**Waiter robot that follows floor tape and carries one tray**

**Who and why**
- Restaurant groups that run and repair the robots themselves. It carries dishes to the tables, frees staff from walking, and draws guests in.
- It looks like a friendly standing figure holding out a tray. Guests take the dishes themselves, then send it back.

**Volume and cost**
- 200 a year.
- Parts and assembly below 2,500 USD each.

**Size and load**
- 1600 mm tall; at most 600 mm wide and 850 mm long, tray included.
- Turns within a 1.2 m circle.
- 40 kg without dishes; payload 10 kg.
- Tray rim 850 to 1100 mm above the floor.

**Duty**
- At least 0.7 m/s loaded, on level tile and on access ramps up to 1 in 12.
- Eight hours on one charge at 50 W average, on a 24 V system.

**Safety**
- Stops for people ahead, behind and at tray height.
- Emergency stop to IEC 60204-1, category 0. It halts a loaded robot within 0.5 m on the level and holds it on the ramp.
- One person can wheel away a dead robot without tools or power.

**Must fit**
- The restaurants' stainless trays, 426 × 336 × 38 mm with a rolled rim.
- Magnetic floor tape 30 mm wide, and table cards of 85.6 × 54 mm.

**Environment and repair**
- Indoors, wiped daily. Spilled drinks must not reach the electrics.
- Restaurant technicians change a drive or the energy store within 30 minutes with hand tools.

**Our shop and suppliers**
- In house: machining, sheet metal, welding, painting, electronics and final assembly.
- Outside: castings, forgings, extrusions, laminates, rubber, springs, plastics by most forming and moulding routes, and printed parts in plastic or metal.

The designer's answer:

**What the tray does to the robot**

The payload is 98 N, and tray and carrier add about 23 N. Their middle is 315 mm ahead of the drive axle and 335 mm ahead of the shoulders. The shoulders therefore hold 121 N × 0.335 m = 41 N m, before the arms' own weight.

I take 46 kg for the empty robot and 56 kg loaded. A 1 in 12 ramp then pulls with 56 × 9.81 / 12 = 46 N. Rolling drag at 2 % adds 11 N, so the drives need 57 N.

**Arms that do not move**

Guests take the dishes themselves, so driven shoulders and elbows would add motors that must hold 41 N m all day for no service. The arms are fixed. The tray's rim is 980 mm above the floor.

**Where to put the driven wheels**

Two driven wheels at the back with casters in front would be simple. But the robot would turn about its rear axle, and the tray's front corner would sweep a radius of about 660 mm, a 1.3 m circle. With the driven wheels in the middle the radius is 515 mm, a circle of 1.03 m. That settles it: two wheels 380 mm apart, and four casters as far out as they can swivel inside the cover.

Six wheels on a rigid plate lose their grip at a ramp. With the front casters 216 mm ahead and the rear ones 171 mm behind, the foot of a 1 in 12 ramp leaves 18 × 171 / 387 = 8 mm under the driven wheels. Each drive therefore hangs on a swing arm with 12 mm of travel each way. The spring, squeezed by 9 mm at 10.3 N/mm, gives 93 N at half the wheel's lever, so 46 N. The drive's own weight brings the wheel to about 71 N, and 50 N remain at the ramp's foot.

The arms trail from a pivot 84 mm above the floor, so forward thrust presses the wheels down harder and braking relieves them. Climbing needs a grip coefficient of about 0.32 and a full brake stop about 0.48.

**Motor, gearhead and brake**

A 40 W motor at 3000 rpm gives 0.127 N m. Through 20:1 at 70 % that is about 1.75 N m at the wheel, or 66 N from both 106 mm wheels, against the 57 N needed. A 25 W motor would give 41 N and be overloaded on the ramp. At 150 rpm the robot does 0.83 m/s.

A right-angle gearhead lets the motor lie fore and aft. It should not carry the wheel, so one turned aluminium housing centres the gearhead's pilot and two 6201 bearings, and a jaw coupling joins the shafts. The housing is screwed to both cheeks of the bent steel arm, so the bends have no part in the shafts' line.

Each spring-applied brake holds 0.07 N m, which gives 2 × 0.07 × 20 / 0.053 = 53 N at the floor. The ramp's pull is 46 N. Both brakes have a release lever, and one handle on the back pulls both by Bowden cables. Its switch keeps the drives cut while it is out.

**Energy, and a decision made by price**

Fifty watts for eight hours is 400 Wh. Two 12 V, 22 Ah lead-acid blocks hold 528 Wh. A lithium pack would weigh less than half as much and could bring the robot near 40 kg. I keep lead-acid for the cost limit, and because any restaurant can buy the blocks locally.

Their 12.4 kg also works as a counterweight. Standing 313 mm behind the front casters' wheels, they give 38 N m against the payload's 98 N × 0.099 m = 10 N m. A loaded stop down a ramp throws more weight forward; whether the rear casters then stay down has to be worked out.

**A mast inside, so that the shells carry nothing**

A load-bearing body shell would have to be thick, and could not open for repair. Instead, four square steel tubes of 20 × 1.2 form a welded mast on the chassis. The tray's moment about it, 38 N m, becomes about 320 N in each tube, under 4 MPa over 87 mm².

A 30 mm square aluminium beam crosses the top. A bent 22 × 1.5 steel tube in each arm stands in a socket in this beam. Even if one arm took the whole 41 N m, its stress would be 41,000 / 464 = 88 MPa, or about 120 MPa across the arm screw's hole, well below the 235 MPa yield. The sockets are tighter: half the moment in a 26 mm deep socket presses with over 1 kN on walls of 3.9 mm. That needs a load test.

**Shells for 200 robots a year**

Base cover, skirt, apron and torso are large and smooth. Injection tools of that size would not pay back at 200 a year, and laminating takes hours of handwork per shell. Vacuum-formed ABS needs only cheap one-sided forms. In return it asks for 3° of draft, even walls, and separate ribs, rings or rivet nuts wherever a screw must hold.

Helmet, arms, shoulders and control panel need bosses and fitted edges, so they are moulded. Shoulder halves serve crosswise on left and right to save tools. Hands, collar and neck ring have shapes that would need costly moulds, and are sintered in PA12. Chassis plates are laser-cut aluminium. The tray carrier is welded stainless tube, since it gets wet.

**Sensing and wiring**

A magnetic sensor in the nose follows the tape, and a reader under the chassis reads the cards. Three ultrasonic sensors look ahead and one behind. Two more under the tray dip by 25°, to cover the space between tray and base. Two infrared sensors look across the tray for hands and dishes.

Controller, drivers, relay and breaker share one rack that faces the rear hatch. One loom climbs the mast. Each arm has its own lead with a socket at each end. The drives' leads keep slack for the springs.

The stop button opens a 24 V loop that drops the motor relay, puts both drivers to sleep and lets the brakes fall in. A stuck relay contact alone therefore cannot keep it driving.

**Building and repairing it**

Casters, sensors and drives go on the bottom plate first, then deck, mast and rack. Skirt and base cover are lowered over the mast as one. Torso, arms, carrier and head follow.

The batteries go in last through the hatch, under a strap with two wing nuts. A drive comes out downward after two pivot screws and one guide screw, with its leads and release cable unhooked. The figure stays whole. The hatch gasket seals the top and sides and leaves the sill open to air the batteries.

**Check against the brief**

- Height: met, 1600 mm. Width: met, 536 mm of 600. Length with tray: met, 751 mm of 850. Turning circle: met, 1.03 m of 1.2.
- Mass: missed. My estimate is 46 kg, to be weighed; lead-acid is the main cause. Does the buyer accept that, or pay for a lithium pack, which also means less low weight to steady the robot?
- Payload of 10 kg: met in arm tubes and mast by calculation; the beam's sockets, the deck, the hands' screws and the carrier are to be tested.
- Rim height: met, 980 mm. Tray fit: met across, 430 mm between the stops for 426 mm; lengthwise the stops reach under a rim that I take as 12 mm wide, so the restaurants' trays must be measured. Tape and cards: reading is to be tested.
- Speed: met, 0.83 m/s against 0.7 at the motors' rated speed. Ramp: met in torque, 66 N against 57 N; grip on wet tile is to be tested.
- Eight hours at 50 W: battery energy met when new, 528 Wh against 400. Worn to 80 %, the blocks hold 422 Wh at the 20-hour rate and less at this one, so the age for changing them has to be worked out; the average draw is to be tested.
- Category 0 stop: met by the wiring. Stop within 0.5 m: 0.37 m by calculation at a grip of 0.48, plus the brakes' delay, to be tested. Hold on the ramp: met in brake force, 53 N against 46 N; grip is to be tested.
- Wheeling away without power: provided for; the effort is to be tested.
- Stopping for people: missed beside the tray in a turn, where no sensor looks; ahead at floor and tray height, and behind, to be tested.
- Sending it back, spills, daily wiping and 30-minute repairs: to be tested. A drive needs the base raised by about 110 mm to come out, and the stand for that isn't designed yet.
- Cost: not costed; parts and assembly have to be priced against the 2,500 USD before release. Lead-acid blocks, formed shells and fixed arms serve it. Eleven injection moulds are the main risk.

None of the weak spots left is settled. Running down a ramp, the brakes may have only 7 N to spare, so an emergency stop there is long. Stronger brakes must shorten it, with more spring load on the driven wheels for grip; that load comes off the casters, so both have to be worked out together. No sensor watches the robot's sides and there is no bumper, although the tray sweeps beyond the base in a turn. Two sonars facing out to the sides must stop the turn in time, set far enough under the tray for their dead zones to end at its edge; each needs a controller input and one more core in an arm's lead. A narrow glass can stand unseen between the infrared beams; more beams, or load cells under the tray, must find it. The soft suspension lets a sideways push of roughly 32 N at the shoulder lift two casters, by estimate. Support feet outboard of the casters must catch that tilt yet clear the ramps; the push that still topples the robot, empty or loaded, has to be worked out and tested. The model below has none of these four cures yet, and can't be released without them. Door sills are out of its reach: the buyer must say whether the routes have any, and how high; larger casters or wedges at the sills must then follow.

design.py (build123d, millimetres) builds the pieces and their assembly, and ends with product, the parts list, where each made piece names the folder of its shop programs. Part 1 of 4:

FILE: design.py
"""Tape-guided waiter robot: two sprung drive wheels under a fixed figure that holds a tray. It faces -y; its left hand is at +x."""

import math
from functools import cache

from build123d import *


CLEAR = {3: 3.4, 4: 4.5, 5: 5.5, 6: 6.6, 8: 9}  # clearance holes, ISO 273 medium
PITCH = {3: 0.5, 4: 0.7, 5: 0.8, 6: 1, 8: 1.25}
CLINCH = {3: (4.2, 6.3, 1.5), 5: (6.4, 8.7, 2), 6: (8.7, 11, 4)}  # self-clinching nuts: hole, body, height
INSERT = {4: (5.6, 8), 5: (6.4, 6), 6: (8, 6)}  # heat-set inserts: hole, length
SHEET, THIN, THICK, RING = 3, 2, 6, 6  # stock thicknesses; rings and ribs are ABS
DRAFT, CORE_DRAFT, SHUT_OFF = 1, 0.6, 3  # of the mouldings: on walls, in bores and on ribs, on notches

BASE_R, BASE_BOTTOM, BASE_LEDGE, BASE_TOP, BASE_WALL, BASE_DRAFT = 268, 22, 160, 232, 2.9, 3
NOSE_Y, NOSE_R, NOSE_X = -311, 70, 125
STEP_R, LEDGE_ROUND, STEP_ROUND = 252, 12, 12
OPENING_W, OPENING_L, OPENING_R, OPENING_Y = 400, 350, 130, 10  # lets the chassis through
HEM_BOLTS = [(s * x, y) for x, y in ((216, -20), (70, -182), (60, 204)) for s in (1, -1)]
SONAR_D, SONAR_HOLE, SONAR_PITCH = 16, 16.2, 26  # HC-SR04 pattern
SONARS = [(112, 100, 90), (-112, 100, 90), (0, 58, 0)]  # x, z, turn
REAR_SONAR_Z, LEAD_CLIP_R, LEAD_CLIP_ANGLES = 100, 232, (-90, -60, -30, 0, 30, 60)  # the sonars' leads run under the cover's top to the hatch
COVER_HOLE, COVER_WASHER = 11, (20, 5.3, 1.5)  # for M5; 3 of float each way takes up the tolerances of cover, skirt and mast
TAB_Z, TAB_W, TAB_HOLES, TAB_ANGLES, TAB_NOSE_X = 70, 25, (-38, -52), (30, 72, 108, 150), 50

# ---- Skirt, apron and torso. Rows: z, half width, front y, back y, fullness in front, fullness behind (2 is an ellipse)
SHELL_DRAFT, WAIST_Z, CEMENT = 3, 900, 0.15
SKIRT_SEAM, SKIRT_WALL = 10, 2.6
SKIRT = [(BASE_TOP, 238, -208, 236, 2.6, 2.0), (310, 235, -208, 228, 2.6, 2.0), (415, 230, -207, 212, 2.7, 2.0), (520, 221, -203, 190, 2.8, 2.0),
         (620, 209, -194, 166, 2.8, 2.0), (720, 189, -176, 140, 2.8, 2.0), (810, 164, -148, 114, 2.7, 2.1), (865, 138, -130, 93, 2.5, 2.2),
         (WAIST_Z, 127, -122, 84, 2.4, 2.3)]
SEAM_RIB_W, SEAM_TENON, SEAM_PINS, SEAM_PIN = 14, 8, (400, 740), (4, 10)  # each half has a rib along both seams
APRON_GAP, APRON_WALL, APRON_HIP_R, APRON_TURN = 1.1, 2.6, 26, 54  # its sides are cut square to the skin, from this far round
APRON_TAPE, APRON_TAPE_W = [(172, 284), (160, 620), (100, 886)], 12  # x, z; foam tape takes up the scatter of the skirt's wall
APRON_EDGE = [(BASE_TOP - 8, 13), (270, 44), (320, 66), (385, 77), (465, 70), (545, 55), (625, 44), (700, 48), (750, 56), (782, 64)]  # z, and across as seen from there
NOTCH_TOP, NOTCH_FOOT, NOTCH_H, NOTCH_R = 120, 145, 40, 24
HATCH_W, HATCH_LOW, HATCH_SILL, HATCH_HIGH, HATCH_LAP, HATCH_GAP, HATCH_WALL = 328, 236, 250, 660, 28, 2, 2.6  # batteries, boards and fuses come out over the sill
HATCH_SCREW_X, HATCH_SCREW_Z, GASKET_W, GASKET_T = 154, (264, 388, 512, 636), 8, 3  # the gasket leaves the sill open, to air the batteries
SOCKET_X, SOCKET_Z, SOCKET_D, SOCKET_HOLE, RIVET_NUT = -188, 330, 16, 16.2, 6  # GX16 charging socket
RELEASE_Z, RELEASE_HOLE, RELEASE_L, RELEASE_STROKE, RELEASE_LANE = 720, 22.3, 56, 10, 3  # over the hatch, a handle that is pulled and turned frees both brakes without power
TORSO_SEAM, TORSO_WALL, NECK_R, NECK_TOP = -20, 2.7, 56, 1341
TORSO = [(WAIST_Z + 0.5, 134, -125, 88, 2.4, 2.95), (920, 133, -124, 85, 2.4, 2.75), (975, 121, -124, 73, 2.6, 2.5), (1030, 130, -136, 74, 2.9, 2.8),
         (1090, 143, -159, 80, 3.2, 3.2), (1145, 149, -171, 86, 3.4, 3.6), (1195, 150, -154, 90, 3.2, 3.8), (1232, 150, -114, 89, 2.8, 3.8),
         (1258, 145, -87, 82, 2.4, 3.4), (1274, 120, -79, 64, 2.1, 2.7), (1283, 74, -77, 44, 2.0, 2.1),
         (1301, NECK_R, TORSO_SEAM - NECK_R, TORSO_SEAM + NECK_R, 2.0, 2.0), (NECK_TOP, NECK_R, TORSO_SEAM - NECK_R, TORSO_SEAM + NECK_R, 2.0, 2.0)]
COLLAR_R, COLLAR_W, COLLAR_T = 73, 14, 6
ARMHOLE_X, ARMHOLE_LOW, ARMHOLE_HIGH, ARMHOLE_R = 138, 1172, 1234, 11
RIB_LOW, RIB_HIGH, RIB_W, RIB_IN, RIB_SCREW_X, RIB_SCREW_Z, WELL_D = 918, 1162, 20, 58, 68, (945, 1130), 13
NECK_RING_FOOT, NECK_RING_Z, NECK_RING_LAP, NECK_RING_WALL, NECK_RING_PLAY, NAPE_Z = 1242, 1312, 12, 2.5, 0.25, 1326

# ---- Control panel on the back
PANEL_Y, PANEL_WALL, PANEL_RIM, PANEL_R, PANEL_BOSS = 98, 3, 8, 19, 7
PANEL_UPPER, PANEL_LOWER = (206, 1086, 1220), (154, 1022)  # width, bottom, top; width, bottom
SCREEN_Z, SCREEN_BODY, SCREEN_FLANGE, SCREEN_SCREWS, SCREEN_GLASS = 1153, (164, 94, 24), (190, 118, 4), (177, 106), (155, 87)  # seven inch
BUTTON_X, BUTTON_Z, STOP_HOLE, POWER_HOLE, STOP_STROKE = 47, 1057, 22.3, 19.2, 4  # IEC 60947-5-1 hole for the stop button
SPEAKER_W, SPEAKER_SCREWS = 44, 36

# ---- Head, about its own centre
HEAD_Y, HEAD_Z, HEAD_R, HEAD_WALL, HEAD_FLOOR = -20, 1463, 137, 3, -121
HEAD_LIP, HEAD_SCREWS, HEAD_STANDOFF, WELL_FLOOR, POST_NOTCH = 2.5, (120, 184), 60, 2.5, (22, 27)  # the halves meet under the ears
VISOR = [(0, 86), (40, 82), (75, 71), (106, 55), (123, 39), (128, 22), (122, -4), (102, -36), (68, -65), (34, -78), (0, -82)]  # x, z of one side
VISOR_WALL, VISOR_LAP, VISOR_SEAT, VISOR_GLUE = 2, 6, 135.5, 0.1
EAR_R, EAR_RIM, EAR_CROWN, EAR_EYE = 35, 139, 146, 17
EAR_PEG, EAR_HOLE = 12, 15  # the peg is pushed into a rubber grommet
FACE_Y, FACE_STANDOFF, FACE_SIZE, FACE_R, FACE_MIDDLE = -98, 100, (144, 128), 40, 8  # the board behind the visor
FACE_HOLES, FACE_PLUG = [(20, 64), (-20, 64), (56, -18), (-56, -18)], (0, -8)
EYE_X, BROW_Z, PUPIL_Z, SMILE_Z, LED_PITCH = 38, 53, 23, -42, 7.6

# ---- Arms
ARM_X, ARM_Y, SHOULDER_Z, ELBOW_Z = 201, 20, 1208, 985
YOKE_R, YOKE_DEPTH, YOKE_ROOT, YOKE_BRIDGE, CHEEK = 55, 100, -50, -22, 10.5
CAP_D, CAP_SEAT, CAP_DEPTH = 27, 23, 8
CHEEK_SCREW, BARREL_SCREW, BARREL_BOSS, TAPPING_PILOT = -30, 20, 12, 3.3  # along the beam from the shoulder's axis
ARM_R, ARM_WALL, SLEEVE_TOP = 37.5, 2.5, 1112
SPLAY, DROOP, WRIST = 8, 7, 172  # the forearm points outward and down by these angles
FOREARM = [(-45, 42.5, 42.5), (0, 41.8, 41.8), (45, 40.6, 41), (100, 36, 38), (150, 28.5, 31.5), (WRIST, 27, 30)]  # along, half width, half height
PALM = [(WRIST + 0.3, 24, 27), (190, 21, 28), (215, 20, 33), (240, 19, 35), (251, 17, 34), (258, 11, 30)]
PALM_FLAT, PALM_FROM, FINGER_R, FINGER_PITCH, THUMB_R = -16, 186, 7.5, 16, 10
FINGER, THUMB = [(236, 7), (264, 6), (277, -9)], [(192, 3, 12), (206, 1, 38), (230, -5, 52)]
TUBE_D, TUBE_WALL, TUBE_BEND, TUBE_TOP, TUBE_END, TUBE_BORE = 22, 1.5, 55, 1219, 248, 22.3
HUB_L, HAND_SCREWS, ARM_LEAD, LEAD_EXIT, LEAD_HOLE = 32, (207, 237), 23, 126, 8.2  # an M8 socket at each end of the arm's own lead
PLUG_D, PLUG_L = 18.7, 56

# ---- Tray and carrier
TRAY_W, TRAY_L, TRAY_H, TRAY_Y, TRAY_Z = 426, 336, 38, -315, 942
TRAY_RIM, TRAY_R, TRAY_T, TRAY_DRAFT, TRAY_HEEL, TRAY_KNEE, TRAY_ROLL = 12, 42, 0.7, 8, 10, 3, 5
BAR, BAR_WALL, BAR_R, PAD = 15, 1.5, 2, 2
BAR_Z, SPINE_L, CROSS_END, CROSS_Y, GRIP_Y = TRAY_Z - PAD - BAR / 2, 313, 215, -376, -240
STOP_W, END_STOP_H, SIDE_STOP_H, SHELF_WEB = 25, 46, 60, 22
EYE_SIZE, EYE_MIDDLE, EYE_SPACING, EYE_SHELF, EYE_SCREWS = (30, 36, 18), 238, 90, 980, 24  # the two infrared sensors on the left
EYE_TILT, EYE_YAW = 6, 4  # their beams dip over the rim and cross the whole tray to the foot of its far wall; the rear one fans toward the back
GUARD_X, GUARD_DROP, GUARD_SIZE, GUARD_SCREWS = 100, 2.5, (50, 20, 16), 42  # a sonar under each grip bar, so that its dead zone ends at the tray's front
GUARD_DIP, GUARD_FOOT, GUARD_LEG, GUARD_AT = 25, (-12, 20), 19, 15  # their 60 degree beams reach from the tray's level down to those of the base

# ---- Chassis
PLATE_Z, PLATE_R, PLATE_X, PLATE_EAR, NOSE_EDGE, TAIL_NOTCH = 124, 250, 178, 90, -279, (64, 234)  # drives and casters hang under the plate, and come off downward
PLATE_FLANK = (-186, -164)  # the nose follows the cover back to the first y, over the front casters, and has narrowed by the second
PLATE_WINDOWS = [(0, -66, 136, 100), (0, 50, 150, 64), (0, 158, 110, 88), (0, -184, 110, 36), *((s * 126, -4, 64, 68) for s in (1, -1))]  # x, y, width, length
PILLARS, PILLAR_AF = [(s * 112, y) for s in (1, -1) for y in (52, -102)], 16
TOP_Z, TOP_W, TOP_L, TOP_Y, TOP_FLANGE, TOP_CORNER = 356, 256, 190, -25, 22, 30
CASTER_REACH, FRONT_CASTER_Y, REAR_CASTER_ANGLE = 214, -236, 45  # as far out as they can swivel: their wheels pass 5 inside the cover
CASTER_D, CASTER_W, CASTER_H, CASTER_TRAIL, CASTER_HOLES, CASTER_PLATE = 50, 20, 70, 20, (42, 42), (60, 60, 2.5)  # a straight driver passes the trailing wheel
CASTER_WINDOW, CASTER_LAND = 32, 20  # in the bottom plate: over each caster, and round each of its nuts
SEAT_SPACER, CASTER_SPACER = (14, 6.4, 24), (14, 6.4, PLATE_Z - CASTER_H)
BATTERY, BATTERY_Y, BATTERY_GAP, TERMINAL, TERMINAL_H = (181, 77, 167), 97.5, 1, (76, 22), 3  # they stand one behind the other, their terminals away from the strap
FUSE_X, FUSE_SIZE, BATTERY_PLUG_X, BATTERY_PLUG_SIZE = 26, (36, 14, 18), -20, (18, 10, 22)  # each has its own fuse and plug, fitted on the bench
TIE_X, TIE_L = 98, 210
TAPE_W, TAPE_Z, TAPE_SCREWS, BRACKET_SCREWS, BRACKET_Y = 110, 44, 90, [(35, -215), (-35, -215)], -232
READER_SIZE, READER_SCREWS, READER_DROP = (90, 60, 16), 74, 80
GROMMET_D, GROMMET_BORE, LOOM_D = 25, 20, 13
MOTOR_GROMMETS, TAPE_GROMMET, CARD_GROMMET, DECK_GROMMETS, RELEASE_GROMMET = [(40, -140), (-40, -140)], (0, -250), (-150, 88), [(108, 5), (-108, 5)], (0, -22)

# ---- The left wheel drive, about the middle of the axle line; the right one is its mirror image, so that both arms trail
WHEEL_D, WHEEL_W, WHEEL_X, RIM_D = 106, 30, 190, 88
AXLE_Z = WHEEL_D / 2
SWING_IN, SWING_OUT, SWING_WEB, SWING_FRONT, SWING_FINGER = 76, 168, 49, -118, 12
SWING_ANGLE = 5  # 12 each way at the wheel; the foot of a 1 in 12 ramp takes 8
SWING_MIDDLE = (SWING_IN + SWING_OUT) / 2
PIVOT_Y, PIVOT_Z, PIVOT_D, PIVOT_L, BUSH_D = -140, 31, 10, 100, 12
PIVOT_PIN_D = PIVOT_D - 0.02  # f7; the bushes close to H7 as they are pressed in
BLOCK, BLOCK_PIVOT, BLOCK_SCREWS, BLOCK_DOWELS = (83.2, 30, 50), (6, -15), [(22, -7), (-22, -7)], [(30, 6), (-30, 6)]  # about the block's middle
DOWEL_D, DOWEL_L, DOWEL_SINK, DOWEL_HOLE = 5, 12, 7, 5.1
GEARHEAD, GEARHEAD_L, GEARHEAD_PCD, GEARHEAD_PILOT, SHAFT_D, SHAFT_OUT = 80, 60, 94, 34, 10, 32  # 80 mm frame
MOTOR_D, MOTOR_END, BRAKE_D, BRAKE_END, HALL_D, HALL_END = 59, 148, 52, 173, 44, 185
LEVER_AT, LEVER_R, LEVER_CLOCK, BOWDEN_D = 20, 50, 20, 4  # each brake's release lever leans inboard, past the motor's leads
HOUSING_D, FLANGE_T, HOUSING_PCD, HOUSING_TAP, HOUSING_BORE, KEY_HOLE = 48, 6, 40, 10, 27, 8  # one turned piece centres gearhead and bearings, and ties the arm's cheeks
GEARHEAD_X, HOUSING_END = SWING_IN - FLANGE_T, SWING_OUT - SHEET
HOUSING_L, CHAMBER_L = HOUSING_END - GEARHEAD_X, 56
BEARING_D, BEARING_BORE, BEARING_W, JOURNAL_D = 32, 12, 10, 12.01  # 6201, on a k6 journal
SPACER_D, SPACER_BORE, SPACER_L = 17, 12.2, 14  # between the inner rings, so that the second bearing is pressed home without load on the balls
AXLE_X, AXLE_STUB, AXLE_COLLAR, COLLAR_D, AXLE_SEAT, SEAT_D, AXLE_L, WHEEL_TAP = 110, 13, 55, 17, 65, 11.97, 94, 14
CLIP_D, CLIP_GROOVE, CLIP_FACE = 10, 1.25, 21  # DIN 6799
KEY_W, KEY_L, KEY_AT, KEY_SINK, KEYWAY_W, KEYWAY_L, FLAT, FLAT_L = 4, 18, 80, 2.5, 3.97, 18.2, 0.5, 12  # DIN 6885, keyway P9
COUPLING_D, COUPLING_L, COUPLING_HUB, SET_SCREWS = 25, 31, 12, (6, 25)  # the shafts' ends stand 8 apart, round a spider of 7
COUPLING_X = (GEARHEAD_X + SHAFT_OUT + AXLE_X - COUPLING_L) / 2
GUIDE_Y, GUIDE_D, GUIDE_L, GUIDE_SLOT, BUFFER_D, BUFFER_BORE, REBOUND_L, BUMP_L = -70, 10, 70, (16, 12), 18, 9.5, 11.5, 42
SPRING_D, SPRING_WIRE, SPRING_COILS, SPRING_FREE = 30, 3.5, 8, 58  # 71 N on the wheel with the drive's own weight, and 2.6 N more a mm; two thirds of the robot stand on its casters
SPRING_HOLE, SPRING_SEAT_SIZE, SPRING_SEAT_SCREWS = 36, (78, 32), 60
SPRING_Z, SPRING_TOP = AXLE_Z + SWING_WEB + SHEET, PLATE_Z + THICK + SEAT_SPACER[2]
SPRING_L = SPRING_TOP - SPRING_Z

# ---- Mast
UPRIGHT, UPRIGHT_WALL, UPRIGHT_R, MAST_X, MAST_FRONT, MAST_BACK = 20, 1.2, 2, 45, -31.5, 28.5
UPRIGHTS = [(s * MAST_X, y) for y in (MAST_FRONT, MAST_BACK) for s in (1, -1)]
FOOT_Z, FOOT_SIZE, FOOT_BOLTS = TOP_Z + SHEET, (164, 116), [(sx * 70, sy * 46) for sx in (1, -1) for sy in (1, -1)]
BEAM_W, BEAM_H, BEAM_END, BEAM_BOLTS = 30, 30, 228, (-70, -20, 20, 70)
BEAM_BORE, BEAM_MOUTH, BEAM_PILOT = TUBE_D + 0.2, 24, 12  # each arm tube bottoms in a socket, and a screw pulls it against the rear wall
CROWN_Z, CROWN_SIZE = SHOULDER_Z - BEAM_H / 2 - THICK, (160, 96)
UPRIGHT_L = CROWN_Z - FOOT_Z - THICK
WAIST_OPENING, WAIST_SCREWS, LUG_SIZE = (166, 102), [(96, -10), (-96, -10), (40, -68), (-40, -68)], (156, 26)
POST, POST_TOP, POST_TAP, POST_BOLT, FRAME_BOLTS = 20, 1512, 16, 8, (-35, 35)
POST_Y, POST_FOOT = ARM_Y - BEAM_W / 2 - POST / 2, CROWN_Z + THICK
FRAME_Y, FRAME_SIZE = POST_Y - POST / 2 - SHEET - HEAD_Y, (140, 204)

# ---- Electrics, all on a rack that faces the hatch
BOARD_T, BOARD_HOLE, STANDOFF, STANDOFF_HOLE = 1.6, 3.2, 8, 4.2  # M3 clinch standoffs
RACK_Y, RACK_Z, RACK_SIZE, RACK_SCREWS, RACK_PILOT, RACK_GROMMET_Z = MAST_BACK + UPRIGHT / 2, 510, (264, 250), 230, 3.3, 521
CONTROLLER_Z, CONTROLLER_SIZE, CONTROLLER_HOLES = 454, (160, 100), (150, 90)
CONTROLLER_PLUGS = {"tape": (-48, -42), "base sonars": (-14, -42), "card": (40, -42), "charger": (60, -42), "left driver": (-73, -22), "right driver": (73, -22), "voice": (-73, 26), "radio": (73, 26),
                    "left arm": (-59, 42), "relay": (-40, 41), "stop": (-25, 41), "power": (-11, 41), "face": (5, 41), "supply": (21, 41), "screen": (37, 42), "right arm": (58, 42), "release": (45, 24)}
WING_X, DRIVER_SIZE, DRIVER_HOLES = 106, (46, 90), (36, 80)  # a driver and a module stand at each side
DRIVER_PLUGS = {"supply": (0, 37), "motor": (7, -17), "signal": (-17, -4), "hall": (0, -39)}
MODULE_SIZE, MODULE_SCREWS = (50, 36, 14), 60
RAIL_Z, RAIL_L, RAIL_W, RAIL_H, RAIL_SCREWS = 580, 144, 35, 7.5, 130  # IEC 60715 top-hat rail
RAIL_GEAR = {"Charge fuse": (-48, 8, 72, 54), "Breaker": (-33, 18, 82, 68), "Plus block": (-9, 24, 60, 42), "Relay": (17, 23, 78, 66), "Minus block": (43, 24, 60, 42),
             "Return diode": (60, 8, 60, 42)}  # x, width, length, height

# ---- Scarf. Turns round the neck: z, radius, tilt. Tails: inner edge, middle and outer edge of each fold line
SCARF_TURNS = [(1295, 66, 12), (1301, 74, 12), (1309, 71, 10), (1318, 78, 8), (1329, 73, 4), (1341, 68, 0)]
SCARF_RIGHT = [((-40, -68, 1302), (-58, -46, 1306), (-62, -14, 1310)), ((-38, -100, 1272), (-84, -84, 1284), (-116, -40, 1288)),
               ((-32, -123, 1234), (-100, -112, 1240), (-152, -62, 1252)), ((-25, -164, 1192), (-112, -150, 1192), (-172, -92, 1195)),
               ((-21, -178, 1145), (-118, -165, 1145), (-186, -106, 1145)), ((-24, -168, 1090), (-118, -157, 1090), (-192, -118, 1090)),
               ((-32, -146, 1038), (-112, -143, 1040), (-190, -126, 1040)), ((-38, -130, 990), (-100, -128, 990), (-165, -120, 990)),
               ((-60, -128, 930), (-115, -126, 930), (-172, -118, 928)), ((-100, -138, 860), (-146, -136, 858), (-194, -128, 852)),
               ((-138, -146, 795), (-156, -139, 795), (-174, -128, 795))]
SCARF_LEFT = [((40, -68, 1302), (58, -46, 1316), (62, -10, 1328)), ((66, -96, 1274), (112, -74, 1297), (146, -22, 1304)),
              ((82, -119, 1236), (142, -98, 1250), (174, -42, 1264)), ((106, -152, 1192), (160, -112, 1193), (186, -42, 1193)),
              ((116, -162, 1130), (163, -118, 1130), (188, -42, 1120)), ((113, -136, 1060), (156, -100, 1060), (182, -42, 1058)),
              ((106, -110, 1000), (132, -84, 1000), (150, -46, 1004)), ((102, -102, 950), (122, -80, 950), (136, -50, 950))]
SCARF_T, SCARF_FOLD = 2.5, 6


# ---------------------------------------------------------------- Sculpted surfaces

def blend(rows, along):
    """The row at a fraction along a table, on curves that pass through its rows and never overshoot them."""
    steps = [math.hypot(b[0] - a[0], max(abs(v - u) for u, v in zip(a[1:4], b[1:4]))) for a, b in zip(rows, rows[1:])]
    rates = [[(v - u) / h for u, v in zip(a, b)] for a, b, h in zip(rows, rows[1:], steps)]
    slopes = [rates[0], *([2 * p * q / (p + q) if p * q > 0 else 0 for p, q in zip(a, b)] for a, b in zip(rates, rates[1:])), rates[-1]]
    s, k = along * sum(steps), 0
    while k < len(steps) - 1 and s > steps[k]:
        s, k = s - steps[k], k + 1
    t, h = s / steps[k], steps[k]
    if not 0 <= t <= 1:
        return [a + rate * s for a, rate in zip(rows[k], rates[k])]
    return [(1 + 2 * t) * (1 - t) ** 2 * a + t * (1 - t) ** 2 * h * p + t * t * (3 - 2 * t) * b + t * t * (t - 1) * h * q
            for a, b, p, q in zip(rows[k], rows[k + 1], slopes[k], slopes[k + 1])]


def fraction_at(rows, z):
    low, high = -0.1, 1.1
    for _ in range(30):
        middle = (low + high) / 2
        low, high = (middle, high) if blend(rows, middle)[0] < z else (low, middle)
    return low


def skin_point(shell, side, along, turn, inset=0.0, level=False):
    """A point of the front (side -1) or back (1) of a shell, inset under its surface; turn runs from 0 at the left seam to 180 at the right."""
    rows, seam, _ = shell

    def on_surface(along, turn):
        z, half, front, back, n_front, n_back = blend(rows, along)
        depth, n = (back - seam, n_back) if side > 0 else (seam - front, n_front)
        c, s = math.cos(math.radians(turn)), math.sin(math.radians(turn))
        r = (abs(c) ** n + max(s, 0) ** n) ** (-1 / n)
        return Vector((half - depth * r * s * math.tan(math.radians(SHELL_DRAFT))) * r * c, seam + side * depth * r * s, z)

    across = on_surface(along, turn + 0.1) - on_surface(along, turn - 0.1)
    upward = on_surface(along + 0.001, turn) - on_surface(along - 0.001, turn)
    out = across.cross(upward).normalized() * side
    if level:
        out = Vector(out.X, out.Y) / (1 - out.Z ** 2)
    return on_surface(along, turn) - out * inset


def half_body(shell, side, inset=0.0, wall=0.0, past=6):
    """Half of a shell, inset under its surface: solid, or a skin of that wall. It runs past the seam and both ends, to be trimmed."""
    rows, _, sections = shell
    turns = [-past + (180 + 2 * past) * k / 26 for k in range(27)]
    start, end = fraction_at(rows, rows[0][0] - past), fraction_at(rows, rows[-1][0] + past)

    def curve(k, depth):
        along = start + (end - start) * k / sections
        points = [skin_point(shell, side, along, turn, depth, level=k in (0, sections)) for turn in turns]
        return Edge.make_spline(points, parameters=turns)

    wires = []
    for k in range(sections + 1):
        outer = curve(k, inset)
        if wall:
            inner = curve(k, inset + wall)
            wires.append(Wire([outer, Edge.make_line(outer @ 1, inner @ 1), inner, Edge.make_line(inner @ 0, outer @ 0)]))
        else:
            wires.append(Wire([outer, Edge.make_line(outer @ 1, outer @ 0)]))
    return Solid.make_loft(wires)


def skin_plane(shell, side, x, z, inset=0.0):
    """The tangent plane of a shell at x and z; its normal points outward."""
    along, low, high = fraction_at(shell[0], z), 0, 180
    for _ in range(30):
        turn = (low + high) / 2
        low, high = (turn, high) if skin_point(shell, side, along, turn).X > x else (low, turn)
    point = skin_point(shell, side, along, turn, inset)
    return Plane(point, z_dir=skin_point(shell, side, along, turn, inset - 1) - point)


def level_outline(shell, z, inset):
    """The whole section of a shell at height z."""
    along, halves = fraction_at(shell[0], z), []
    corner = skin_point(shell, 1, along, 0, inset, level=True).X
    for side in (1, -1):
        points = [skin_point(shell, side, along, turn, inset, level=True) for turn in range(6, 180, 6)]
        halves.append(Edge.make_spline([(corner, shell[1]), *((p.X, p.Y) for p in points), (-corner, shell[1])]))
    return Face(Wire(halves))


def half_box(shell, side):
    """What is kept of a formed half: from the seam outward, between its first and last rows, with room for the cement."""
    rows, seam, _ = shell
    return Solid.make_box(600, 300, rows[-1][0] - rows[0][0] - CEMENT, Plane((-300, seam + side * CEMENT / 2 - 300 * (side < 0), rows[0][0] + CEMENT / 2)))


SKIRT_SHELL, TORSO_SHELL = (SKIRT, SKIRT_SEAM, 32), (TORSO, TORSO_SEAM, 48)  # rows, seam, sections in the loft


@cache
def skirt_body(side, inset=0.0, wall=0.0):
    return half_body(SKIRT_SHELL, side, inset, wall)


@cache
def torso_body(side, inset=0.0, wall=0.0):
    return half_body(TORSO_SHELL, side, inset, wall)


@cache
def shoulders(grow):
    """The upper torso and neck, front and back in one solid, for what is fitted over or in it."""
    sections, turns, wires = TORSO_SHELL[2], list(range(0, 181, 6)), []
    start, end = fraction_at(TORSO, TORSO[0][0] - 6), fraction_at(TORSO, NECK_TOP + 6)
    for k in range(sections // 2 - 2, sections + 1):
        along = start + (end - start) * k / sections
        front, back = ([skin_point(TORSO_SHELL, side, along, turn, -grow, level=k in (sections // 2 - 2, sections)) for turn in turns] for side in (-1, 1))
        for seam in (0, -1):
            front[seam] = back[seam] = (front[seam] + back[seam]) / 2
        wires.append(Wire([Edge.make_spline(front, parameters=turns), Edge.make_spline(back[::-1], parameters=turns)]))
    return Solid.make_loft(wires)


def base_body(inset=0.0, bottom=BASE_BOTTOM):
    """The stepped base with its nose, inset under its surface."""
    grow = (BASE_BOTTOM - bottom) * LEAN - inset
    big, small, centre = BASE_R + grow, NOSE_R + grow, Vector(NOSE_X, NOSE_Y + NOSE_R)
    out, flip = Vector(cos(FLANK), sin(FLANK)), lambda p: Vector(-p.X, p.Y)
    a, b, c = out * big, centre + out * small, centre - Vector(0, small)
    foot = BASE_LEDGE - 2 * LEDGE_ROUND
    with BuildPart() as body:
        with BuildSketch(Plane.XY.offset(bottom)):
            with BuildLine():
                Line(b, a)
                ThreePointArc(a, (0, big), flip(a))
                Line(flip(a), flip(b))
                RadiusArc(flip(b), flip(c), -small)
                Line(flip(c), c)
                RadiusArc(c, b, -small)
            make_face()
        extrude(amount=BASE_LEDGE - inset - bottom, dir=(0, 0, 1))
        draft(body.faces().sort_by(Axis.Z)[1:-1], Plane.XY.offset(bottom), BASE_DRAFT)
        fillet(body.edges().group_by(Axis.Z)[-1], LEDGE_ROUND - inset)
        with Locations((0, 0, foot)):
            Cone(STEP_R - inset + (BASE_TOP - foot) * LEAN, STEP_R - inset + inset * LEAN, BASE_TOP - inset - foot, rotation=(0, 0, -90), align=(Align.CENTER, Align.CENTER, Align.MIN))
        fillet(body.edges().group_by(Axis.Z)[-1], STEP_ROUND - inset)
    return body.part


def limb(rows, inset=0.0, past=0.0, sections=10):
    """A body of oval sections along x."""
    with BuildPart() as body:
        for k in range(sections + 1):
            x, half_w, half_h = blend(rows, k / sections)
            with BuildSketch(Plane.YZ.offset(x + past * ((k == sections) - (k == 0)))):
                Ellipse(half_w - inset, half_h - inset + 0.01)
        loft()
    return body.part


def digit(points, radius):
    """A finger: round-ended bones between its joints."""
    with BuildPart() as finger:
        for k, (a, b) in enumerate(zip(points, points[1:])):
            a, b, r = Vector(a), Vector(b), radius - 0.5 * k
            length = (b - a).length
            along = Plane(a, x_dir=b - a, z_dir=(b - a).cross(Vector(0.1, 0.2, 1)))
            with BuildSketch(along):
                with Locations((length / 2, 0)):
                    SlotCenterToCenter(length, 2 * r)
                split(bisect_by=Plane.XZ)
            revolve(axis=Axis(a, b - a))
    return finger.part


def visor_outline(grow=0.0):
    """The almond of the visor, seen from the front."""
    points = [Vector(x, z) for x, z in VISOR + [(-x, z) for x, z in VISOR[-2:0:-1]]]
    edge = Edge.make_spline(points, periodic=True)
    ways = [edge.tangent_at(p) for p in points]
    return Face(Wire(Edge.make_spline([p + Vector(-w.Y, w.X) * grow for p, w in zip(points, ways)], periodic=True)))


def bent(points, thickness):
    """The section of a bent sheet along its middle line; the inside radius is one thickness."""
    points = [Vector(p) for p in points]
    ways = [(b - a).normalized() for a, b in zip(points, points[1:])]
    pairs = list(zip([ways[0], *ways], [*ways, ways[-1]]))
    across = [Vector(-(a + b).Y, (a + b).X) / (1 + a.dot(b)) for a, b in pairs]
    left, right = ([p + n * (s * thickness / 2) for p, n in zip(points, across)] for s in (1, -1))
    face = Face(Wire.make_polygon([*right, *left[::-1]]))
    for k, (a, b) in enumerate(pairs[1:-1], 1):
        inside, outside = (left[k], right[k]) if a.cross(b).Z > 0 else (right[k], left[k])
        for corner, radius in ((inside, thickness), (outside, 2 * thickness)):
            face = face.fillet_2d(radius, [face.vertices().sort_by_distance(corner)[0]])
    return face


def holes(places, diameter):
    """Round holes in the open sketch."""
    with Locations(*places):
        Circle(diameter / 2, mode=Mode.SUBTRACT)


def corners(size, middle=(0, 0)):
    return [(middle[0] + sx * size[0] / 2, middle[1] + sy * size[1] / 2) for sx in (1, -1) for sy in (1, -1)]


def at(point, way):
    """A place whose z axis points that way."""
    return Plane(point, z_dir=way).location


def sin(degrees):
    return math.sin(math.radians(degrees))


def cos(degrees):
    return math.cos(math.radians(degrees))


def tan(degrees):
    return math.tan(math.radians(degrees))


UP, DOWN, LEFT, RIGHT, FRONT, BACK = (0, 0, 1), (0, 0, -1), (1, 0, 0), (-1, 0, 0), (0, -1, 0), (0, 1, 0)
ON, UNDER = (Align.CENTER, Align.CENTER, Align.MIN), (Align.CENTER, Align.CENTER, Align.MAX)
SIDES = (1, -1)  # left, right

# Frames of the arms, in the elbow: upright with x toward the hand, and drooped along the forearm
ELBOWS = [Pos(s * ARM_X, ARM_Y, ELBOW_Z) * Rot(0, 0, s * SPLAY - 90) for s in SIDES]
FOREARMS = [elbow * Rot(0, DROOP, 0) for elbow in ELBOWS]
MITRE = (90 - DROOP) / 2
UPPER_MITRE, FOREARM_MITRE = Plane((0, 0, 0.3), z_dir=(-cos(DROOP), 0, 1 + sin(DROOP))), Plane((0, 0, 0), z_dir=(cos(MITRE), 0, -sin(MITRE)))
LEAD_FOOT, LEAD_AHEAD = (Vector(x, 0, -blend(FOREARM, fraction_at(FOREARM, x))[2]) for x in (LEAD_EXIT, LEAD_EXIT + 1))
LEAD_PLACE = at(LEAD_FOOT, Vector(BACK).cross(LEAD_AHEAD - LEAD_FOOT))  # under the forearm, where the tray sensors' leads come out
FROM_BEHIND = Plane((0, 0, 0), x_dir=RIGHT, z_dir=BACK)
LEAN = tan(BASE_DRAFT)
FLANK = math.degrees(math.atan2(NOSE_Y + NOSE_R, NOSE_X) + math.acos((BASE_R - NOSE_R) / math.hypot(NOSE_X, NOSE_Y + NOSE_R)))  # the way that the nose's left flank faces


def on_flank(reach, y):
    """The point at y of a line along the nose's left flank, so far from the middle."""
    return (reach - y * sin(FLANK)) / cos(FLANK), y


# Places on the base cover's outer face, z pointing out
SONAR_PLACES = [*(Pos(x, NOSE_Y + (z - BASE_BOTTOM) * LEAN, z) * Rot(90 - BASE_DRAFT, 0, 0) * Rot(0, 0, turn) for x, z, turn in SONARS),
                Pos(0, BASE_R - (REAR_SONAR_Z - BASE_BOTTOM) * LEAN, REAR_SONAR_Z) * Rot(BASE_DRAFT - 90, 0, 0)]
TAB_FACE = (TAB_Z - BASE_BOTTOM) * LEAN + BASE_WALL / cos(BASE_DRAFT)
TAB_SAG = 0.4
TAB_PLACES = [*(Rot(0, 0, a) * Pos(BASE_R - TAB_FACE - TAB_SAG, 0, TAB_Z) for a in TAB_ANGLES), *(Pos(s * TAB_NOSE_X, NOSE_Y + TAB_FACE, TAB_Z) * Rot(0, 0, -90) for s in SIDES)]
TAB_NUT = Rot(0, -90 - BASE_DRAFT, 0) * Pos(0, 0, SHEET)
COVER_SCREWS = [place * Rot(0, 90 - BASE_DRAFT, 0) * Pos(0, 0, BASE_WALL + TAB_SAG * (k < len(TAB_ANGLES))) for k, place in enumerate(TAB_PLACES)]
TAB_SCREWS = [tuple((place * Pos(x, 0, 0)).position)[:2] for place in TAB_PLACES for x in TAB_HOLES]

# Places on the back of the skirt
HATCH_SCREWS = [skin_plane(SKIRT_SHELL, 1, s * HATCH_SCREW_X, z).location for s in SIDES for z in HATCH_SCREW_Z]
SOCKET_PLACE = skin_plane(SKIRT_SHELL, 1, SOCKET_X, SOCKET_Z).location
RELEASE_PLACE = Plane(skin_plane(SKIRT_SHELL, 1, 0, RELEASE_Z).origin, x_dir=RIGHT, z_dir=skin_plane(SKIRT_SHELL, 1, 0, RELEASE_Z).z_dir).location
NAPE = at((0, TORSO_SEAM + NECK_R, NAPE_Z), BACK)

DRIVES = [Pos(0, 0, AXLE_Z), Pos(0, 0, AXLE_Z) * Rot(0, 0, 180)]  # for the round parts on each axle
GEARHEAD_SCREWS = corners((GEARHEAD_PCD * cos(45), GEARHEAD_PCD * cos(45)))
HOUSING_SCREWS = [(HOUSING_PCD / 2 * cos(a), HOUSING_PCD / 2 * sin(a)) for a in (0, 90, 180, 270)]
KEY_HOLES = [COUPLING_X + x - GEARHEAD_X for x in SET_SCREWS]
GUIDES = [(s * SWING_MIDDLE, GUIDE_Y) for s in SIDES]
SEAT_SCREWS = [(x + s * SPRING_SEAT_SCREWS / 2, y) for x, y in GUIDES for s in SIDES]
BLOCKS = [(s * SWING_MIDDLE, PIVOT_Y - BLOCK_PIVOT[0]) for s in SIDES]
PIVOT_SCREWS, PIVOT_DOWELS = ([(x + u, y + v) for x, y in BLOCKS for u, v in places] for places in (BLOCK_SCREWS, BLOCK_DOWELS))
CASTER_CORNERS = {"front": on_flank(CASTER_REACH, FRONT_CASTER_Y), "rear": (CASTER_REACH * cos(REAR_CASTER_ANGLE), CASTER_REACH * sin(REAR_CASTER_ANGLE))}
CASTERS_AT = {f"{end} {side}": (s * x, y) for end, (x, y) in CASTER_CORNERS.items() for s, side in zip(SIDES, ("left", "right"))}
CASTER_SCREWS = [hole for middle in CASTERS_AT.values() for hole in corners(CASTER_HOLES, middle)]
READER_HOLES, TIES = ([(s * x, BATTERY_Y) for s in SIDES] for x in (READER_SCREWS / 2, TIE_X))
BATTERY_CASE = BATTERY[2] - TERMINAL_H
RAIL_HOLES = [(s * RAIL_SCREWS / 2, RAIL_Z) for s in SIDES]
MODULE_HOLES = [(s * WING_X, RAIL_Z + d * MODULE_SCREWS / 2) for s in SIDES for d in SIDES]
BOARD_SCREWS = [*(p for s in SIDES for p in corners(DRIVER_HOLES, (s * WING_X, CONTROLLER_Z))), *corners(CONTROLLER_HOLES, (0, CONTROLLER_Z))]


# ---------------------------------------------------------------- Shells

def base_opening():
    with BuildSketch(mode=Mode.PRIVATE) as opening:
        with Locations((0, OPENING_Y)):
            RectangleRounded(OPENING_W, OPENING_L, OPENING_R)
    return opening.face()


def make_base_cover():
    with BuildPart() as cover:
        add(base_body())
        add(base_body(BASE_WALL, BASE_BOTTOM - 1), mode=Mode.SUBTRACT)
        with BuildSketch(Plane.XY.offset(BASE_TOP)):
            add(base_opening())
            with Locations(*HEM_BOLTS):
                Circle(CLEAR[6] / 2)
        extrude(amount=-10, mode=Mode.SUBTRACT)
        with Locations(*SONAR_PLACES), GridLocations(SONAR_PITCH, 0, 2, 1):
            Cylinder(SONAR_HOLE / 2, 12, mode=Mode.SUBTRACT)
        with Locations(*COVER_SCREWS):
            Cylinder(COVER_HOLE / 2, 12, mode=Mode.SUBTRACT)
    return cover.part


def seam_edge(z):
    """How far out a rib may reach at height z: to the skirt's inside, a rib's thickness behind the seam."""
    hits = skirt_body(1, 0, SKIRT_WALL).find_intersection_points(Axis((0, SKIRT_SEAM + CEMENT / 2 + RING, z), LEFT))
    return min(abs(point.X) for point, _ in hits) - 0.1


def tenon_slots(z):
    """For the ends of both pairs of seam ribs."""
    with BuildSketch(mode=Mode.PRIVATE) as slots:
        with Locations(*((s * (seam_edge(z) - SEAM_RIB_W + SEAM_TENON / 2), SKIRT_SEAM) for s in SIDES)):
            Rectangle(SEAM_TENON + 0.4, 2 * RING + CEMENT + 0.4)
    return slots.faces()


SEAM_PIN_PLACES = [(seam_edge(z) - SEAM_RIB_W / 2, z) for z in SEAM_PINS]


def make_seam_rib():
    """Bonded into a half of the skirt, flush with the seam. Two ribs are pinned and cemented face to face, and their tenons locate hem flange and waist ring."""
    foot, tenon = BASE_TOP + RING, RING - 0.5
    edge = [Vector(seam_edge(z), z) for z in (foot + (WAIST_Z - CEMENT / 2 - foot) * k / 64 for k in range(65))]
    inner = [p - Vector(SEAM_RIB_W, 0) for p in edge]
    with BuildPart() as rib:
        with BuildSketch():
            with BuildLine():
                Spline(edge)
                Spline(inner)
                for k, way in ((0, -tenon), (-1, tenon)):
                    Polyline(edge[k], *(inner[k] + Vector(step) for step in ((SEAM_TENON, 0), (SEAM_TENON, way), (0, way), (0, 0))))
            make_face()
            holes(SEAM_PIN_PLACES, SEAM_PIN[0] + 0.1)
        extrude(amount=RING)
    return rib.part


def make_hem_flange():
    with BuildPart() as flange:
        with BuildSketch():
            add(level_outline(SKIRT_SHELL, BASE_TOP + RING, SKIRT_WALL + 0.05))
            add(base_opening(), mode=Mode.SUBTRACT)
            holes(HEM_BOLTS, INSERT[6][0])
            add(tenon_slots(BASE_TOP + RING), mode=Mode.SUBTRACT)
        extrude(amount=RING)
    return flange.part


def make_skirt_front():
    with BuildPart() as shell:
        add(skirt_body(-1, 0, SKIRT_WALL))
        add(half_box(SKIRT_SHELL, -1), mode=Mode.INTERSECT)
    return shell.part


def hatch_opening():
    """Seen from behind."""
    with BuildSketch(mode=Mode.PRIVATE) as opening:
        with Locations((0, HATCH_SILL)):
            RectangleRounded(HATCH_W - 2 * HATCH_LAP, HATCH_HIGH - HATCH_LAP - HATCH_SILL, 8, align=(Align.CENTER, Align.MIN))
    return opening.face()


def make_skirt_back():
    with BuildPart() as shell:
        add(skirt_body(1, 0, SKIRT_WALL))
        add(half_box(SKIRT_SHELL, 1), mode=Mode.INTERSECT)
        extrude(FROM_BEHIND * hatch_opening(), amount=300, dir=BACK, mode=Mode.SUBTRACT)
        with Locations(*HATCH_SCREWS):
            Cylinder(RIVET_NUT / 2, 12, mode=Mode.SUBTRACT)  # M4 rivet nuts
        with Locations(SOCKET_PLACE):
            Cylinder(SOCKET_HOLE / 2, 12, mode=Mode.SUBTRACT)
        with Locations(RELEASE_PLACE):
            Cylinder(RELEASE_HOLE / 2, 12, mode=Mode.SUBTRACT)
    return shell.part


def make_hatch():
    with BuildPart() as hatch:
        add(skirt_body(1, -HATCH_GAP - HATCH_WALL, HATCH_WALL))
        with Locations((0, BASE_R / 2, HATCH_LOW)):
            Box(HATCH_W, BASE_R, HATCH_HIGH - HATCH_LOW, align=ON, mode=Mode.INTERSECT)
        with Locations(*HATCH_SCREWS):
            Cylinder(CLEAR[4] / 2, 12, mode=Mode.SUBTRACT)
    return hatch.part


def make_hatch_gasket():
    """Over the top of the opening and down both sides, at its free thickness; the hatch squeezes it to the rivet nuts' heads."""
    with BuildSketch(mode=Mode.PRIVATE) as strip:
        for inset, mode in ((0, Mode.ADD), (GASKET_W, Mode.SUBTRACT)):
            with Locations((0, HATCH_HIGH - 2 - inset)):
                RectangleRounded(HATCH_W - 2 * (HATCH_LAP - GASKET_W - 3 + inset), HATCH_HIGH, 20 - inset, align=(Align.CENTER, Align.MAX), mode=mode)
        split(bisect_by=Plane((0, HATCH_LOW + 2, 0), z_dir=BACK))
    with BuildPart() as gasket:
        add(skirt_body(1, -GASKET_T, GASKET_T))
        extrude(FROM_BEHIND * strip.face(), amount=300, dir=BACK, mode=Mode.INTERSECT)
    return gasket.part


def apron_notch():
    """In the hem, seen from the front."""
    foot = APRON_EDGE[0][0]
    with BuildSketch(mode=Mode.PRIVATE) as notch:
        Polygon((NOTCH_FOOT, foot), (NOTCH_TOP, BASE_TOP + NOTCH_H), (-NOTCH_TOP, BASE_TOP + NOTCH_H), (-NOTCH_FOOT, foot), align=None)
        fillet(notch.vertices().group_by(Axis.Y)[-1], NOTCH_R)
    return notch.face()


def apron_side(side):
    """What is cut off behind a wavy edge, which runs out at the hip."""
    with BuildSketch(mode=Mode.PRIVATE) as scrap:
        with BuildLine():
            wave = Spline([(side * across, z) for z, across in APRON_EDGE])
            hip = JernArc(wave @ 1, wave % 1, APRON_HIP_R, -side * (wave % 1).get_angle(Vector(side, 0)))
            Polyline(hip @ 1, (side * 200, (hip @ 1).Y), (side * 200, APRON_EDGE[0][0]), wave @ 0)
        make_face()
    return scrap.face()


def make_apron():
    with BuildPart() as apron:
        add(skirt_body(-1, -APRON_GAP - APRON_WALL, APRON_WALL))
        add(half_box(SKIRT_SHELL, -1), mode=Mode.INTERSECT)
        extrude(Plane.XZ * apron_notch(), amount=300, dir=FRONT, mode=Mode.SUBTRACT)
        for s in SIDES:
            extrude(Rot(0, 0, s * APRON_TURN) * (Plane.XZ * apron_side(s)), amount=300, dir=(s * sin(APRON_TURN), -cos(APRON_TURN), 0), mode=Mode.SUBTRACT)
    return apron.part


def make_apron_tape():
    """Six lengths of tape round the back of the apron, as one frame"""
    with BuildSketch(mode=Mode.PRIVATE) as frame:
        outline = Polygon(*APRON_TAPE, *((-x, z) for x, z in APRON_TAPE[::-1]), align=None)
        offset(outline, -APRON_TAPE_W, kind=Kind.INTERSECTION, mode=Mode.SUBTRACT)
    with BuildPart() as tape:
        add(skirt_body(-1, -APRON_GAP, APRON_GAP))
        extrude(Plane.XZ * frame.face(), amount=300, dir=FRONT, mode=Mode.INTERSECT)
    return tape.part


def make_waist_ring():
    with BuildPart() as ring:
        with BuildSketch():
            add(level_outline(SKIRT_SHELL, WAIST_Z, 0.8))
            RectangleRounded(*WAIST_OPENING, 8, mode=Mode.SUBTRACT)
            holes(WAIST_SCREWS, 6)
            add(tenon_slots(WAIST_Z), mode=Mode.SUBTRACT)
        extrude(amount=RING)
    return ring.part


def make_torso_front():
    with BuildPart() as shell:
        add(torso_body(-1, 0, TORSO_WALL))
        add(half_box(TORSO_SHELL, -1), mode=Mode.INTERSECT)
    return shell.part


def panel_outline(inset=0.0):
    (wide, step, top), (narrow, bottom) = PANEL_UPPER, PANEL_LOWER
    half = [(narrow / 2 - inset, bottom + inset), (narrow / 2 - inset, step - 16 + inset / 2), (wide / 2 - inset, step + 10 + inset / 2), (wide / 2 - inset, top - inset)]
    with BuildSketch(mode=Mode.PRIVATE) as outline:
        Polygon(*half, *((-x, z) for x, z in half[::-1]), align=None)
        fillet(outline.vertices(), PANEL_R - inset)
    return outline.face()


def armhole(side):
    with BuildSketch(mode=Mode.PRIVATE) as hole:
        with Locations((side * (ARMHOLE_X + 25), (ARMHOLE_LOW + ARMHOLE_HIGH) / 2)):
            RectangleRounded(50, ARMHOLE_HIGH - ARMHOLE_LOW, ARMHOLE_R)
    return hole.face()


def make_torso_back():
    with BuildPart() as shell:
        add(torso_body(1, 0, TORSO_WALL))
        add(half_box(TORSO_SHELL, 1), mode=Mode.INTERSECT)
        with BuildSketch(FROM_BEHIND.offset(TORSO_SEAM - 1)):
            add([panel_outline(PANEL_RIM), armhole(1), armhole(-1)])
            with Locations(*((s * RIB_SCREW_X, RIB_SCREW_Z[0]) for s in SIDES)):
                Circle(WELL_D / 2)
            with Locations((0, NAPE_Z)):
                Circle(CLEAR[4] / 2)
        extrude(amount=150, mode=Mode.SUBTRACT)
    return shell.part


def make_torso_rib():
    """Bonded into each half beside the seam; the same rib takes an M5 insert in front and passes its screw behind."""
    edge = []
    for k in range(13):
        along = fraction_at(TORSO, RIB_LOW + (RIB_HIGH - RIB_LOW) * k / 12)
        turn = math.degrees(math.atan((SHEET / 2 + RING) / (blend(TORSO, along)[3] - TORSO_SEAM)))
        point = skin_point(TORSO_SHELL, 1, along, turn, TORSO_WALL + 0.08, level=True)
        edge.append(Vector(point.X, point.Z - RIB_LOW))
    low, high = (z - RIB_LOW for z in RIB_SCREW_Z)
    inner = [edge[k].X - RIB_W for k in (2, 5, 10)]
    with BuildPart() as rib:
        with BuildSketch() as outline:
            with BuildLine():
                Spline(edge)
                Polyline(edge[-1], (RIB_IN, high + 13), (RIB_IN, high - 13), (inner[2], high - 20), (inner[1], edge[5].Y), (inner[0], low + 20), (RIB_IN, low + 13), (RIB_IN, low - 13), edge[0])
            make_face()
            fillet([v for v in outline.vertices() if min((Vector(v) - end).length for end in (edge[0], edge[-1])) > 1], 6)
            holes([(RIB_SCREW_X, low), (RIB_SCREW_X, high)], INSERT[5][0])
        extrude(amount=RING)
    return rib.part

def make_neck_ring():
    """Bonded into the front of the torso. Its lips back both shoulder seams; the back slides over them, and is screwed on at the nape."""
    under, top, lap = TORSO_WALL + NECK_RING_PLAY, NECK_TOP - 5, NECK_RING_LAP
    half = [(lap, NECK_RING_FOOT), (lap, NECK_RING_Z), (2 * NECK_R, NECK_RING_Z), (2 * NECK_R, top)]
    with BuildPart() as ring:
        with BuildSketch(Plane.YZ):
            Polygon(*((TORSO_SEAM + y, z) for y, z in half), *((TORSO_SEAM - y, z) for y, z in half[::-1]), align=None)
        extrude(amount=ARM_X, both=True)
        add(shoulders(-under), mode=Mode.INTERSECT)
        add(shoulders(-under - NECK_RING_WALL), mode=Mode.SUBTRACT)
        with Locations(NAPE * Pos(0, 0, -under - 1)):
            Cylinder(5, 11, align=UNDER)
            Cylinder(TAPPING_PILOT / 2, 30, mode=Mode.SUBTRACT)
    return ring.part


def panel_body(inset=0.0):
    with BuildPart() as body:
        extrude(FROM_BEHIND.offset(PANEL_Y - inset) * panel_outline(inset), amount=60, dir=FRONT, taper=-DRAFT)
        fillet(body.edges().group_by(Axis.Y)[-1], 4.5 - inset)
    return body.part


def panel_shell():
    """The panel before its rim is fitted to the back."""
    screws = [*corners(SCREEN_SCREWS, (0, SCREEN_Z)), *corners((SPEAKER_SCREWS, SPEAKER_SCREWS), (0, BUTTON_Z))]
    with BuildPart() as panel:
        add(panel_body())
        add(panel_body(PANEL_WALL), mode=Mode.SUBTRACT)
        with Locations(*(at((x, PANEL_Y - PANEL_WALL, z), FRONT) for x, z in screws)):
            Cone(3.1, 2.9, PANEL_BOSS, align=ON)
        with BuildSketch(FROM_BEHIND.offset(PANEL_Y)):
            with Locations((0, SCREEN_Z)):
                RectangleRounded(SCREEN_BODY[0] + 1, SCREEN_BODY[1] + 1, 2)
            for x, hole in ((-BUTTON_X, STOP_HOLE), (BUTTON_X, POWER_HOLE)):
                with Locations((x, BUTTON_Z)):
                    Circle(hole / 2)
            with Locations((0, BUTTON_Z)), GridLocations(0, 5, 1, 5):
                SlotOverall(26, 2.4)  # speaker grille
        extrude(amount=-PANEL_WALL, mode=Mode.SUBTRACT)
        for places, skin in ((screws[:4], 0), (screws[4:], 1.8)):
            with Locations(*(at((x, PANEL_Y - skin, z), FRONT) for x, z in places)):
                Cylinder(1.15, 12, align=ON, mode=Mode.SUBTRACT)
    return panel.part


def make_control_panel():
    with BuildPart() as panel:
        add(panel_shell())
        add(torso_body(1, -0.1), mode=Mode.SUBTRACT)
    return panel.part


def collar(side):
    """A half-round bead that lies on one half of the torso, round the foot of the neck."""
    points = []
    for turn in range(-15, 196, 15):
        low, high = 0.5, 1
        for _ in range(20):
            along = (low + high) / 2
            point = skin_point(TORSO_SHELL, side, along, turn)
            low, high = (along, high) if math.hypot(point.X, point.Y - TORSO_SEAM) > COLLAR_R else (low, along)
        points.append(skin_point(TORSO_SHELL, side, along, turn, COLLAR_W / 2 - COLLAR_T))
    path = Edge.make_spline(points)
    with BuildPart() as bead:
        for k in range(29):
            with BuildSketch(Plane(path @ (k / 28), x_dir=Vector(DOWN).project_to_plane(Plane((0, 0, 0), z_dir=path % (k / 28))), z_dir=path % (k / 28))):
                Circle(COLLAR_W / 2)
        loft()
        split(bisect_by=Plane((0, TORSO_SEAM + side * 0.3, 0), z_dir=(0, side, 0)))
        add(torso_body(side, -0.1), mode=Mode.SUBTRACT)
    return bead.part


def make_collar_front():
    return collar(-1)


def make_collar_back():
    return collar(1)


# ---------------------------------------------------------------- Head

def ball(radius):
    """A sphere whose poles point fore and aft."""
    return Solid.make_sphere(radius, Plane((0, 0, 0), x_dir=DOWN, z_dir=BACK))


def helmet_body(side, inset=0.0):
    """The front (-1) or back (1) of the helmet, solid; it is flat below."""
    body = ball(HEAD_R - inset).split(Plane((0, 0, HEAD_FLOOR + inset), z_dir=(0, -side * tan(DRAFT), 1)))
    return body.split(Plane((0, 0, 0), z_dir=(0, side, 0)))


def helmet_notches(side):
    """Open to the seam: one below for the post or the face's cable, and one at each side for an ear's grommet."""
    width, depth = POST_NOTCH
    with BuildPart(mode=Mode.PRIVATE) as notches:
        with BuildSketch(Plane.XY.offset(HEAD_FLOOR + 2 * HEAD_WALL)):
            Polygon((width / 2, side * depth), (-width / 2, side * depth), (-width / 2 - 2, -side * 5), (width / 2 + 2, -side * 5), align=None)
        extrude(amount=60, dir=DOWN)
        Cylinder(EAR_HOLE / 2, 3 * HEAD_R, rotation=(0, 90, 0))
    return notches.part


def seam_ring(outside, depth):
    """In front of the seam and above the floor: the back's lip, or the rebate that takes it."""
    with BuildPart(mode=Mode.PRIVATE) as lip:
        with BuildSketch(Plane.XZ):
            Circle(outside)
            Circle(HEAD_R - HEAD_WALL - 0.5 * (depth > HEAD_LIP), mode=Mode.SUBTRACT)
            split(bisect_by=Plane.XZ.offset(-HEAD_FLOOR - 3 * HEAD_WALL + depth), keep=Keep.BOTTOM)
        extrude(amount=depth)
    return lip.part


def visor_prism(grow, draft=CORE_DRAFT):
    """The visor's outline, drawn forward with draft."""
    return Solid.make_loft([(Plane.XZ.offset(30 + reach) * visor_outline(grow + reach * tan(draft))).outer_wire() for reach in (0, 115)], ruled=True)


def make_helmet_front():
    with BuildPart() as front:
        add(helmet_body(-1))
        add([helmet_body(-1, HEAD_WALL), seam_ring(HEAD_R - HEAD_WALL / 2, HEAD_LIP + 0.3)], mode=Mode.SUBTRACT)
        for radius, draft, reach, mode in ((INSERT[4][0], DRAFT, 2, Mode.ADD), (INSERT[4][0] / 2, -CORE_DRAFT, HEAD_WALL - 0.3, Mode.SUBTRACT)):  # bosses for M4 heat-set inserts
            with BuildPart(mode=mode):
                with Locations(*(at((x, FRAME_Y - HEAD_STANDOFF, z), FRONT) for x, z in corners(HEAD_SCREWS))):
                    Cone(radius, radius + 30 * tan(draft), 30, align=ON)
                add(ball(HEAD_R - reach), mode=Mode.INTERSECT)
        with BuildPart(mode=Mode.SUBTRACT):  # the visor's rebate
            add(visor_prism(0.2))
            add(ball(VISOR_SEAT), mode=Mode.SUBTRACT)
        add([visor_prism(-VISOR_LAP), helmet_notches(-1)], mode=Mode.SUBTRACT)
    return front.part


def screw_wells(radius, start):
    """Four cones that run back from the head frame."""
    return [at((x, FRAME_Y + SHEET + start, z), BACK) * Solid.make_cone(radius, radius + 100 * tan(DRAFT), 100) for x, z in corners(HEAD_SCREWS)]


def make_helmet_back():
    with BuildPart() as back:
        add(helmet_body(1))
        add(helmet_body(1, HEAD_WALL), mode=Mode.SUBTRACT)
        add(seam_ring(HEAD_R - HEAD_WALL / 2 - 0.2, HEAD_LIP))
        with BuildPart():
            add(screw_wells(6.5, 0))
            add(ball(HEAD_R - 2), mode=Mode.INTERSECT)
        add([*screw_wells(4.5, WELL_FLOOR), helmet_notches(1)], mode=Mode.SUBTRACT)
        with Locations(*(at((x, FRAME_Y + SHEET, z), BACK) for x, z in corners(HEAD_SCREWS))):
            Cylinder(CLEAR[4] / 2, WELL_FLOOR, align=ON, mode=Mode.SUBTRACT)
    return back.part


def make_visor():
    with BuildPart() as visor:
        extrude(Plane.XZ * visor_outline(), amount=HEAD_R + 5, dir=FRONT)
        add(ball(VISOR_SEAT + VISOR_GLUE + VISOR_WALL), mode=Mode.INTERSECT)
        add(ball(VISOR_SEAT + VISOR_GLUE), mode=Mode.SUBTRACT)
    return visor.part


def make_ear():
    """About the head's centre, along z; its hollow peg stands in a grommet in the helmet's seam, and pulls out for the helmet to open."""
    on_helmet, peg, roof = lambda r: (r, math.sqrt((HEAD_R + 0.05) ** 2 - r ** 2)), EAR_PEG / 2 - 0.1, EAR_CROWN - 2.5
    with BuildPart() as ear:
        with BuildSketch(Plane.XZ) as profile:
            with BuildLine():
                Polyline((0, EAR_CROWN), (0, roof), (peg - 1.7, roof), (peg - 1.5, HEAD_R - 4), (peg - 0.2, HEAD_R - 4), (peg, roof - 0.2), (EAR_EYE - 5, roof - 0.8), (EAR_EYE - 2, roof - 3),
                         (EAR_EYE + 3, roof - 3), (EAR_R - 3.3, EAR_RIM - 1.9), on_helmet(EAR_R - 2.6), on_helmet(EAR_R), (EAR_R, HEAD_R - 3), (EAR_R - 1, EAR_RIM),
                         (EAR_EYE + 2, EAR_CROWN - 2), (EAR_EYE + 1, EAR_CROWN - 3.5), (EAR_EYE, EAR_CROWN - 3.5), (EAR_EYE - 1, EAR_CROWN - 1.5))
                TangentArc((0, EAR_CROWN), (EAR_EYE - 1, EAR_CROWN - 1.5), tangent=(1, 0))
            make_face()
            fillet(profile.vertices().sort_by_distance((EAR_R, EAR_RIM, 0))[0], 3)
        revolve(axis=Axis.Z)
    return ear.part


def make_head_post():
    with BuildPart() as post:
        with BuildSketch():
            Rectangle(POST, POST)
        extrude(amount=POST_TOP - POST_FOOT)
        with Locations(*((0, 0, z - POST_FOOT) for z in (SHOULDER_Z + POST_BOLT, *(HEAD_Z + d for d in FRAME_BOLTS)))):
            Cylinder(2.5, 2 * POST, rotation=(90, 0, 0), mode=Mode.SUBTRACT)
        add(tapped_hole(8, POST_TAP), mode=Mode.SUBTRACT)
    return post.part


def make_head_frame():
    with BuildPart() as frame:
        with BuildSketch():
            RectangleRounded(*FRAME_SIZE, 10)
            with Locations((38, 22), (-38, 22), (38, -54), (-38, -54)):
                RectangleRounded(42, 52, 8, mode=Mode.SUBTRACT)
            holes(corners(HEAD_SCREWS), CLEAR[4])
            holes([(0, z) for z in FRAME_BOLTS], CLEAR[5])
            holes(FACE_HOLES, 3)
        extrude(amount=SHEET)
    return frame.part


def face_lamps():
    """The strings of the face, left to right: both brows, both pupils, then the smile."""
    brow = [(k * LED_PITCH, BROW_Z - abs(k) * LED_PITCH * 0.8) for k in range(-3, 4)]
    pupil = [(0, PUPIL_Z), *((LED_PITCH * cos(a), PUPIL_Z + LED_PITCH * sin(a)) for a in range(0, 360, 60))]
    smile = [(k * LED_PITCH, SMILE_Z + 1.2 * k * k) for k in range(-3, 4)]
    return [*([(s * EYE_X + x, z) for x, z in lamps] for lamps in (brow, pupil) for s in (-1, 1)), smile]


def board(size, places, radius=3, middle=(0, 0)):
    with BuildPart() as bare:
        with BuildSketch():
            with Locations(middle):
                RectangleRounded(*size, radius)
            holes(places, BOARD_HOLE)
        extrude(amount=BOARD_T)
    return bare.part
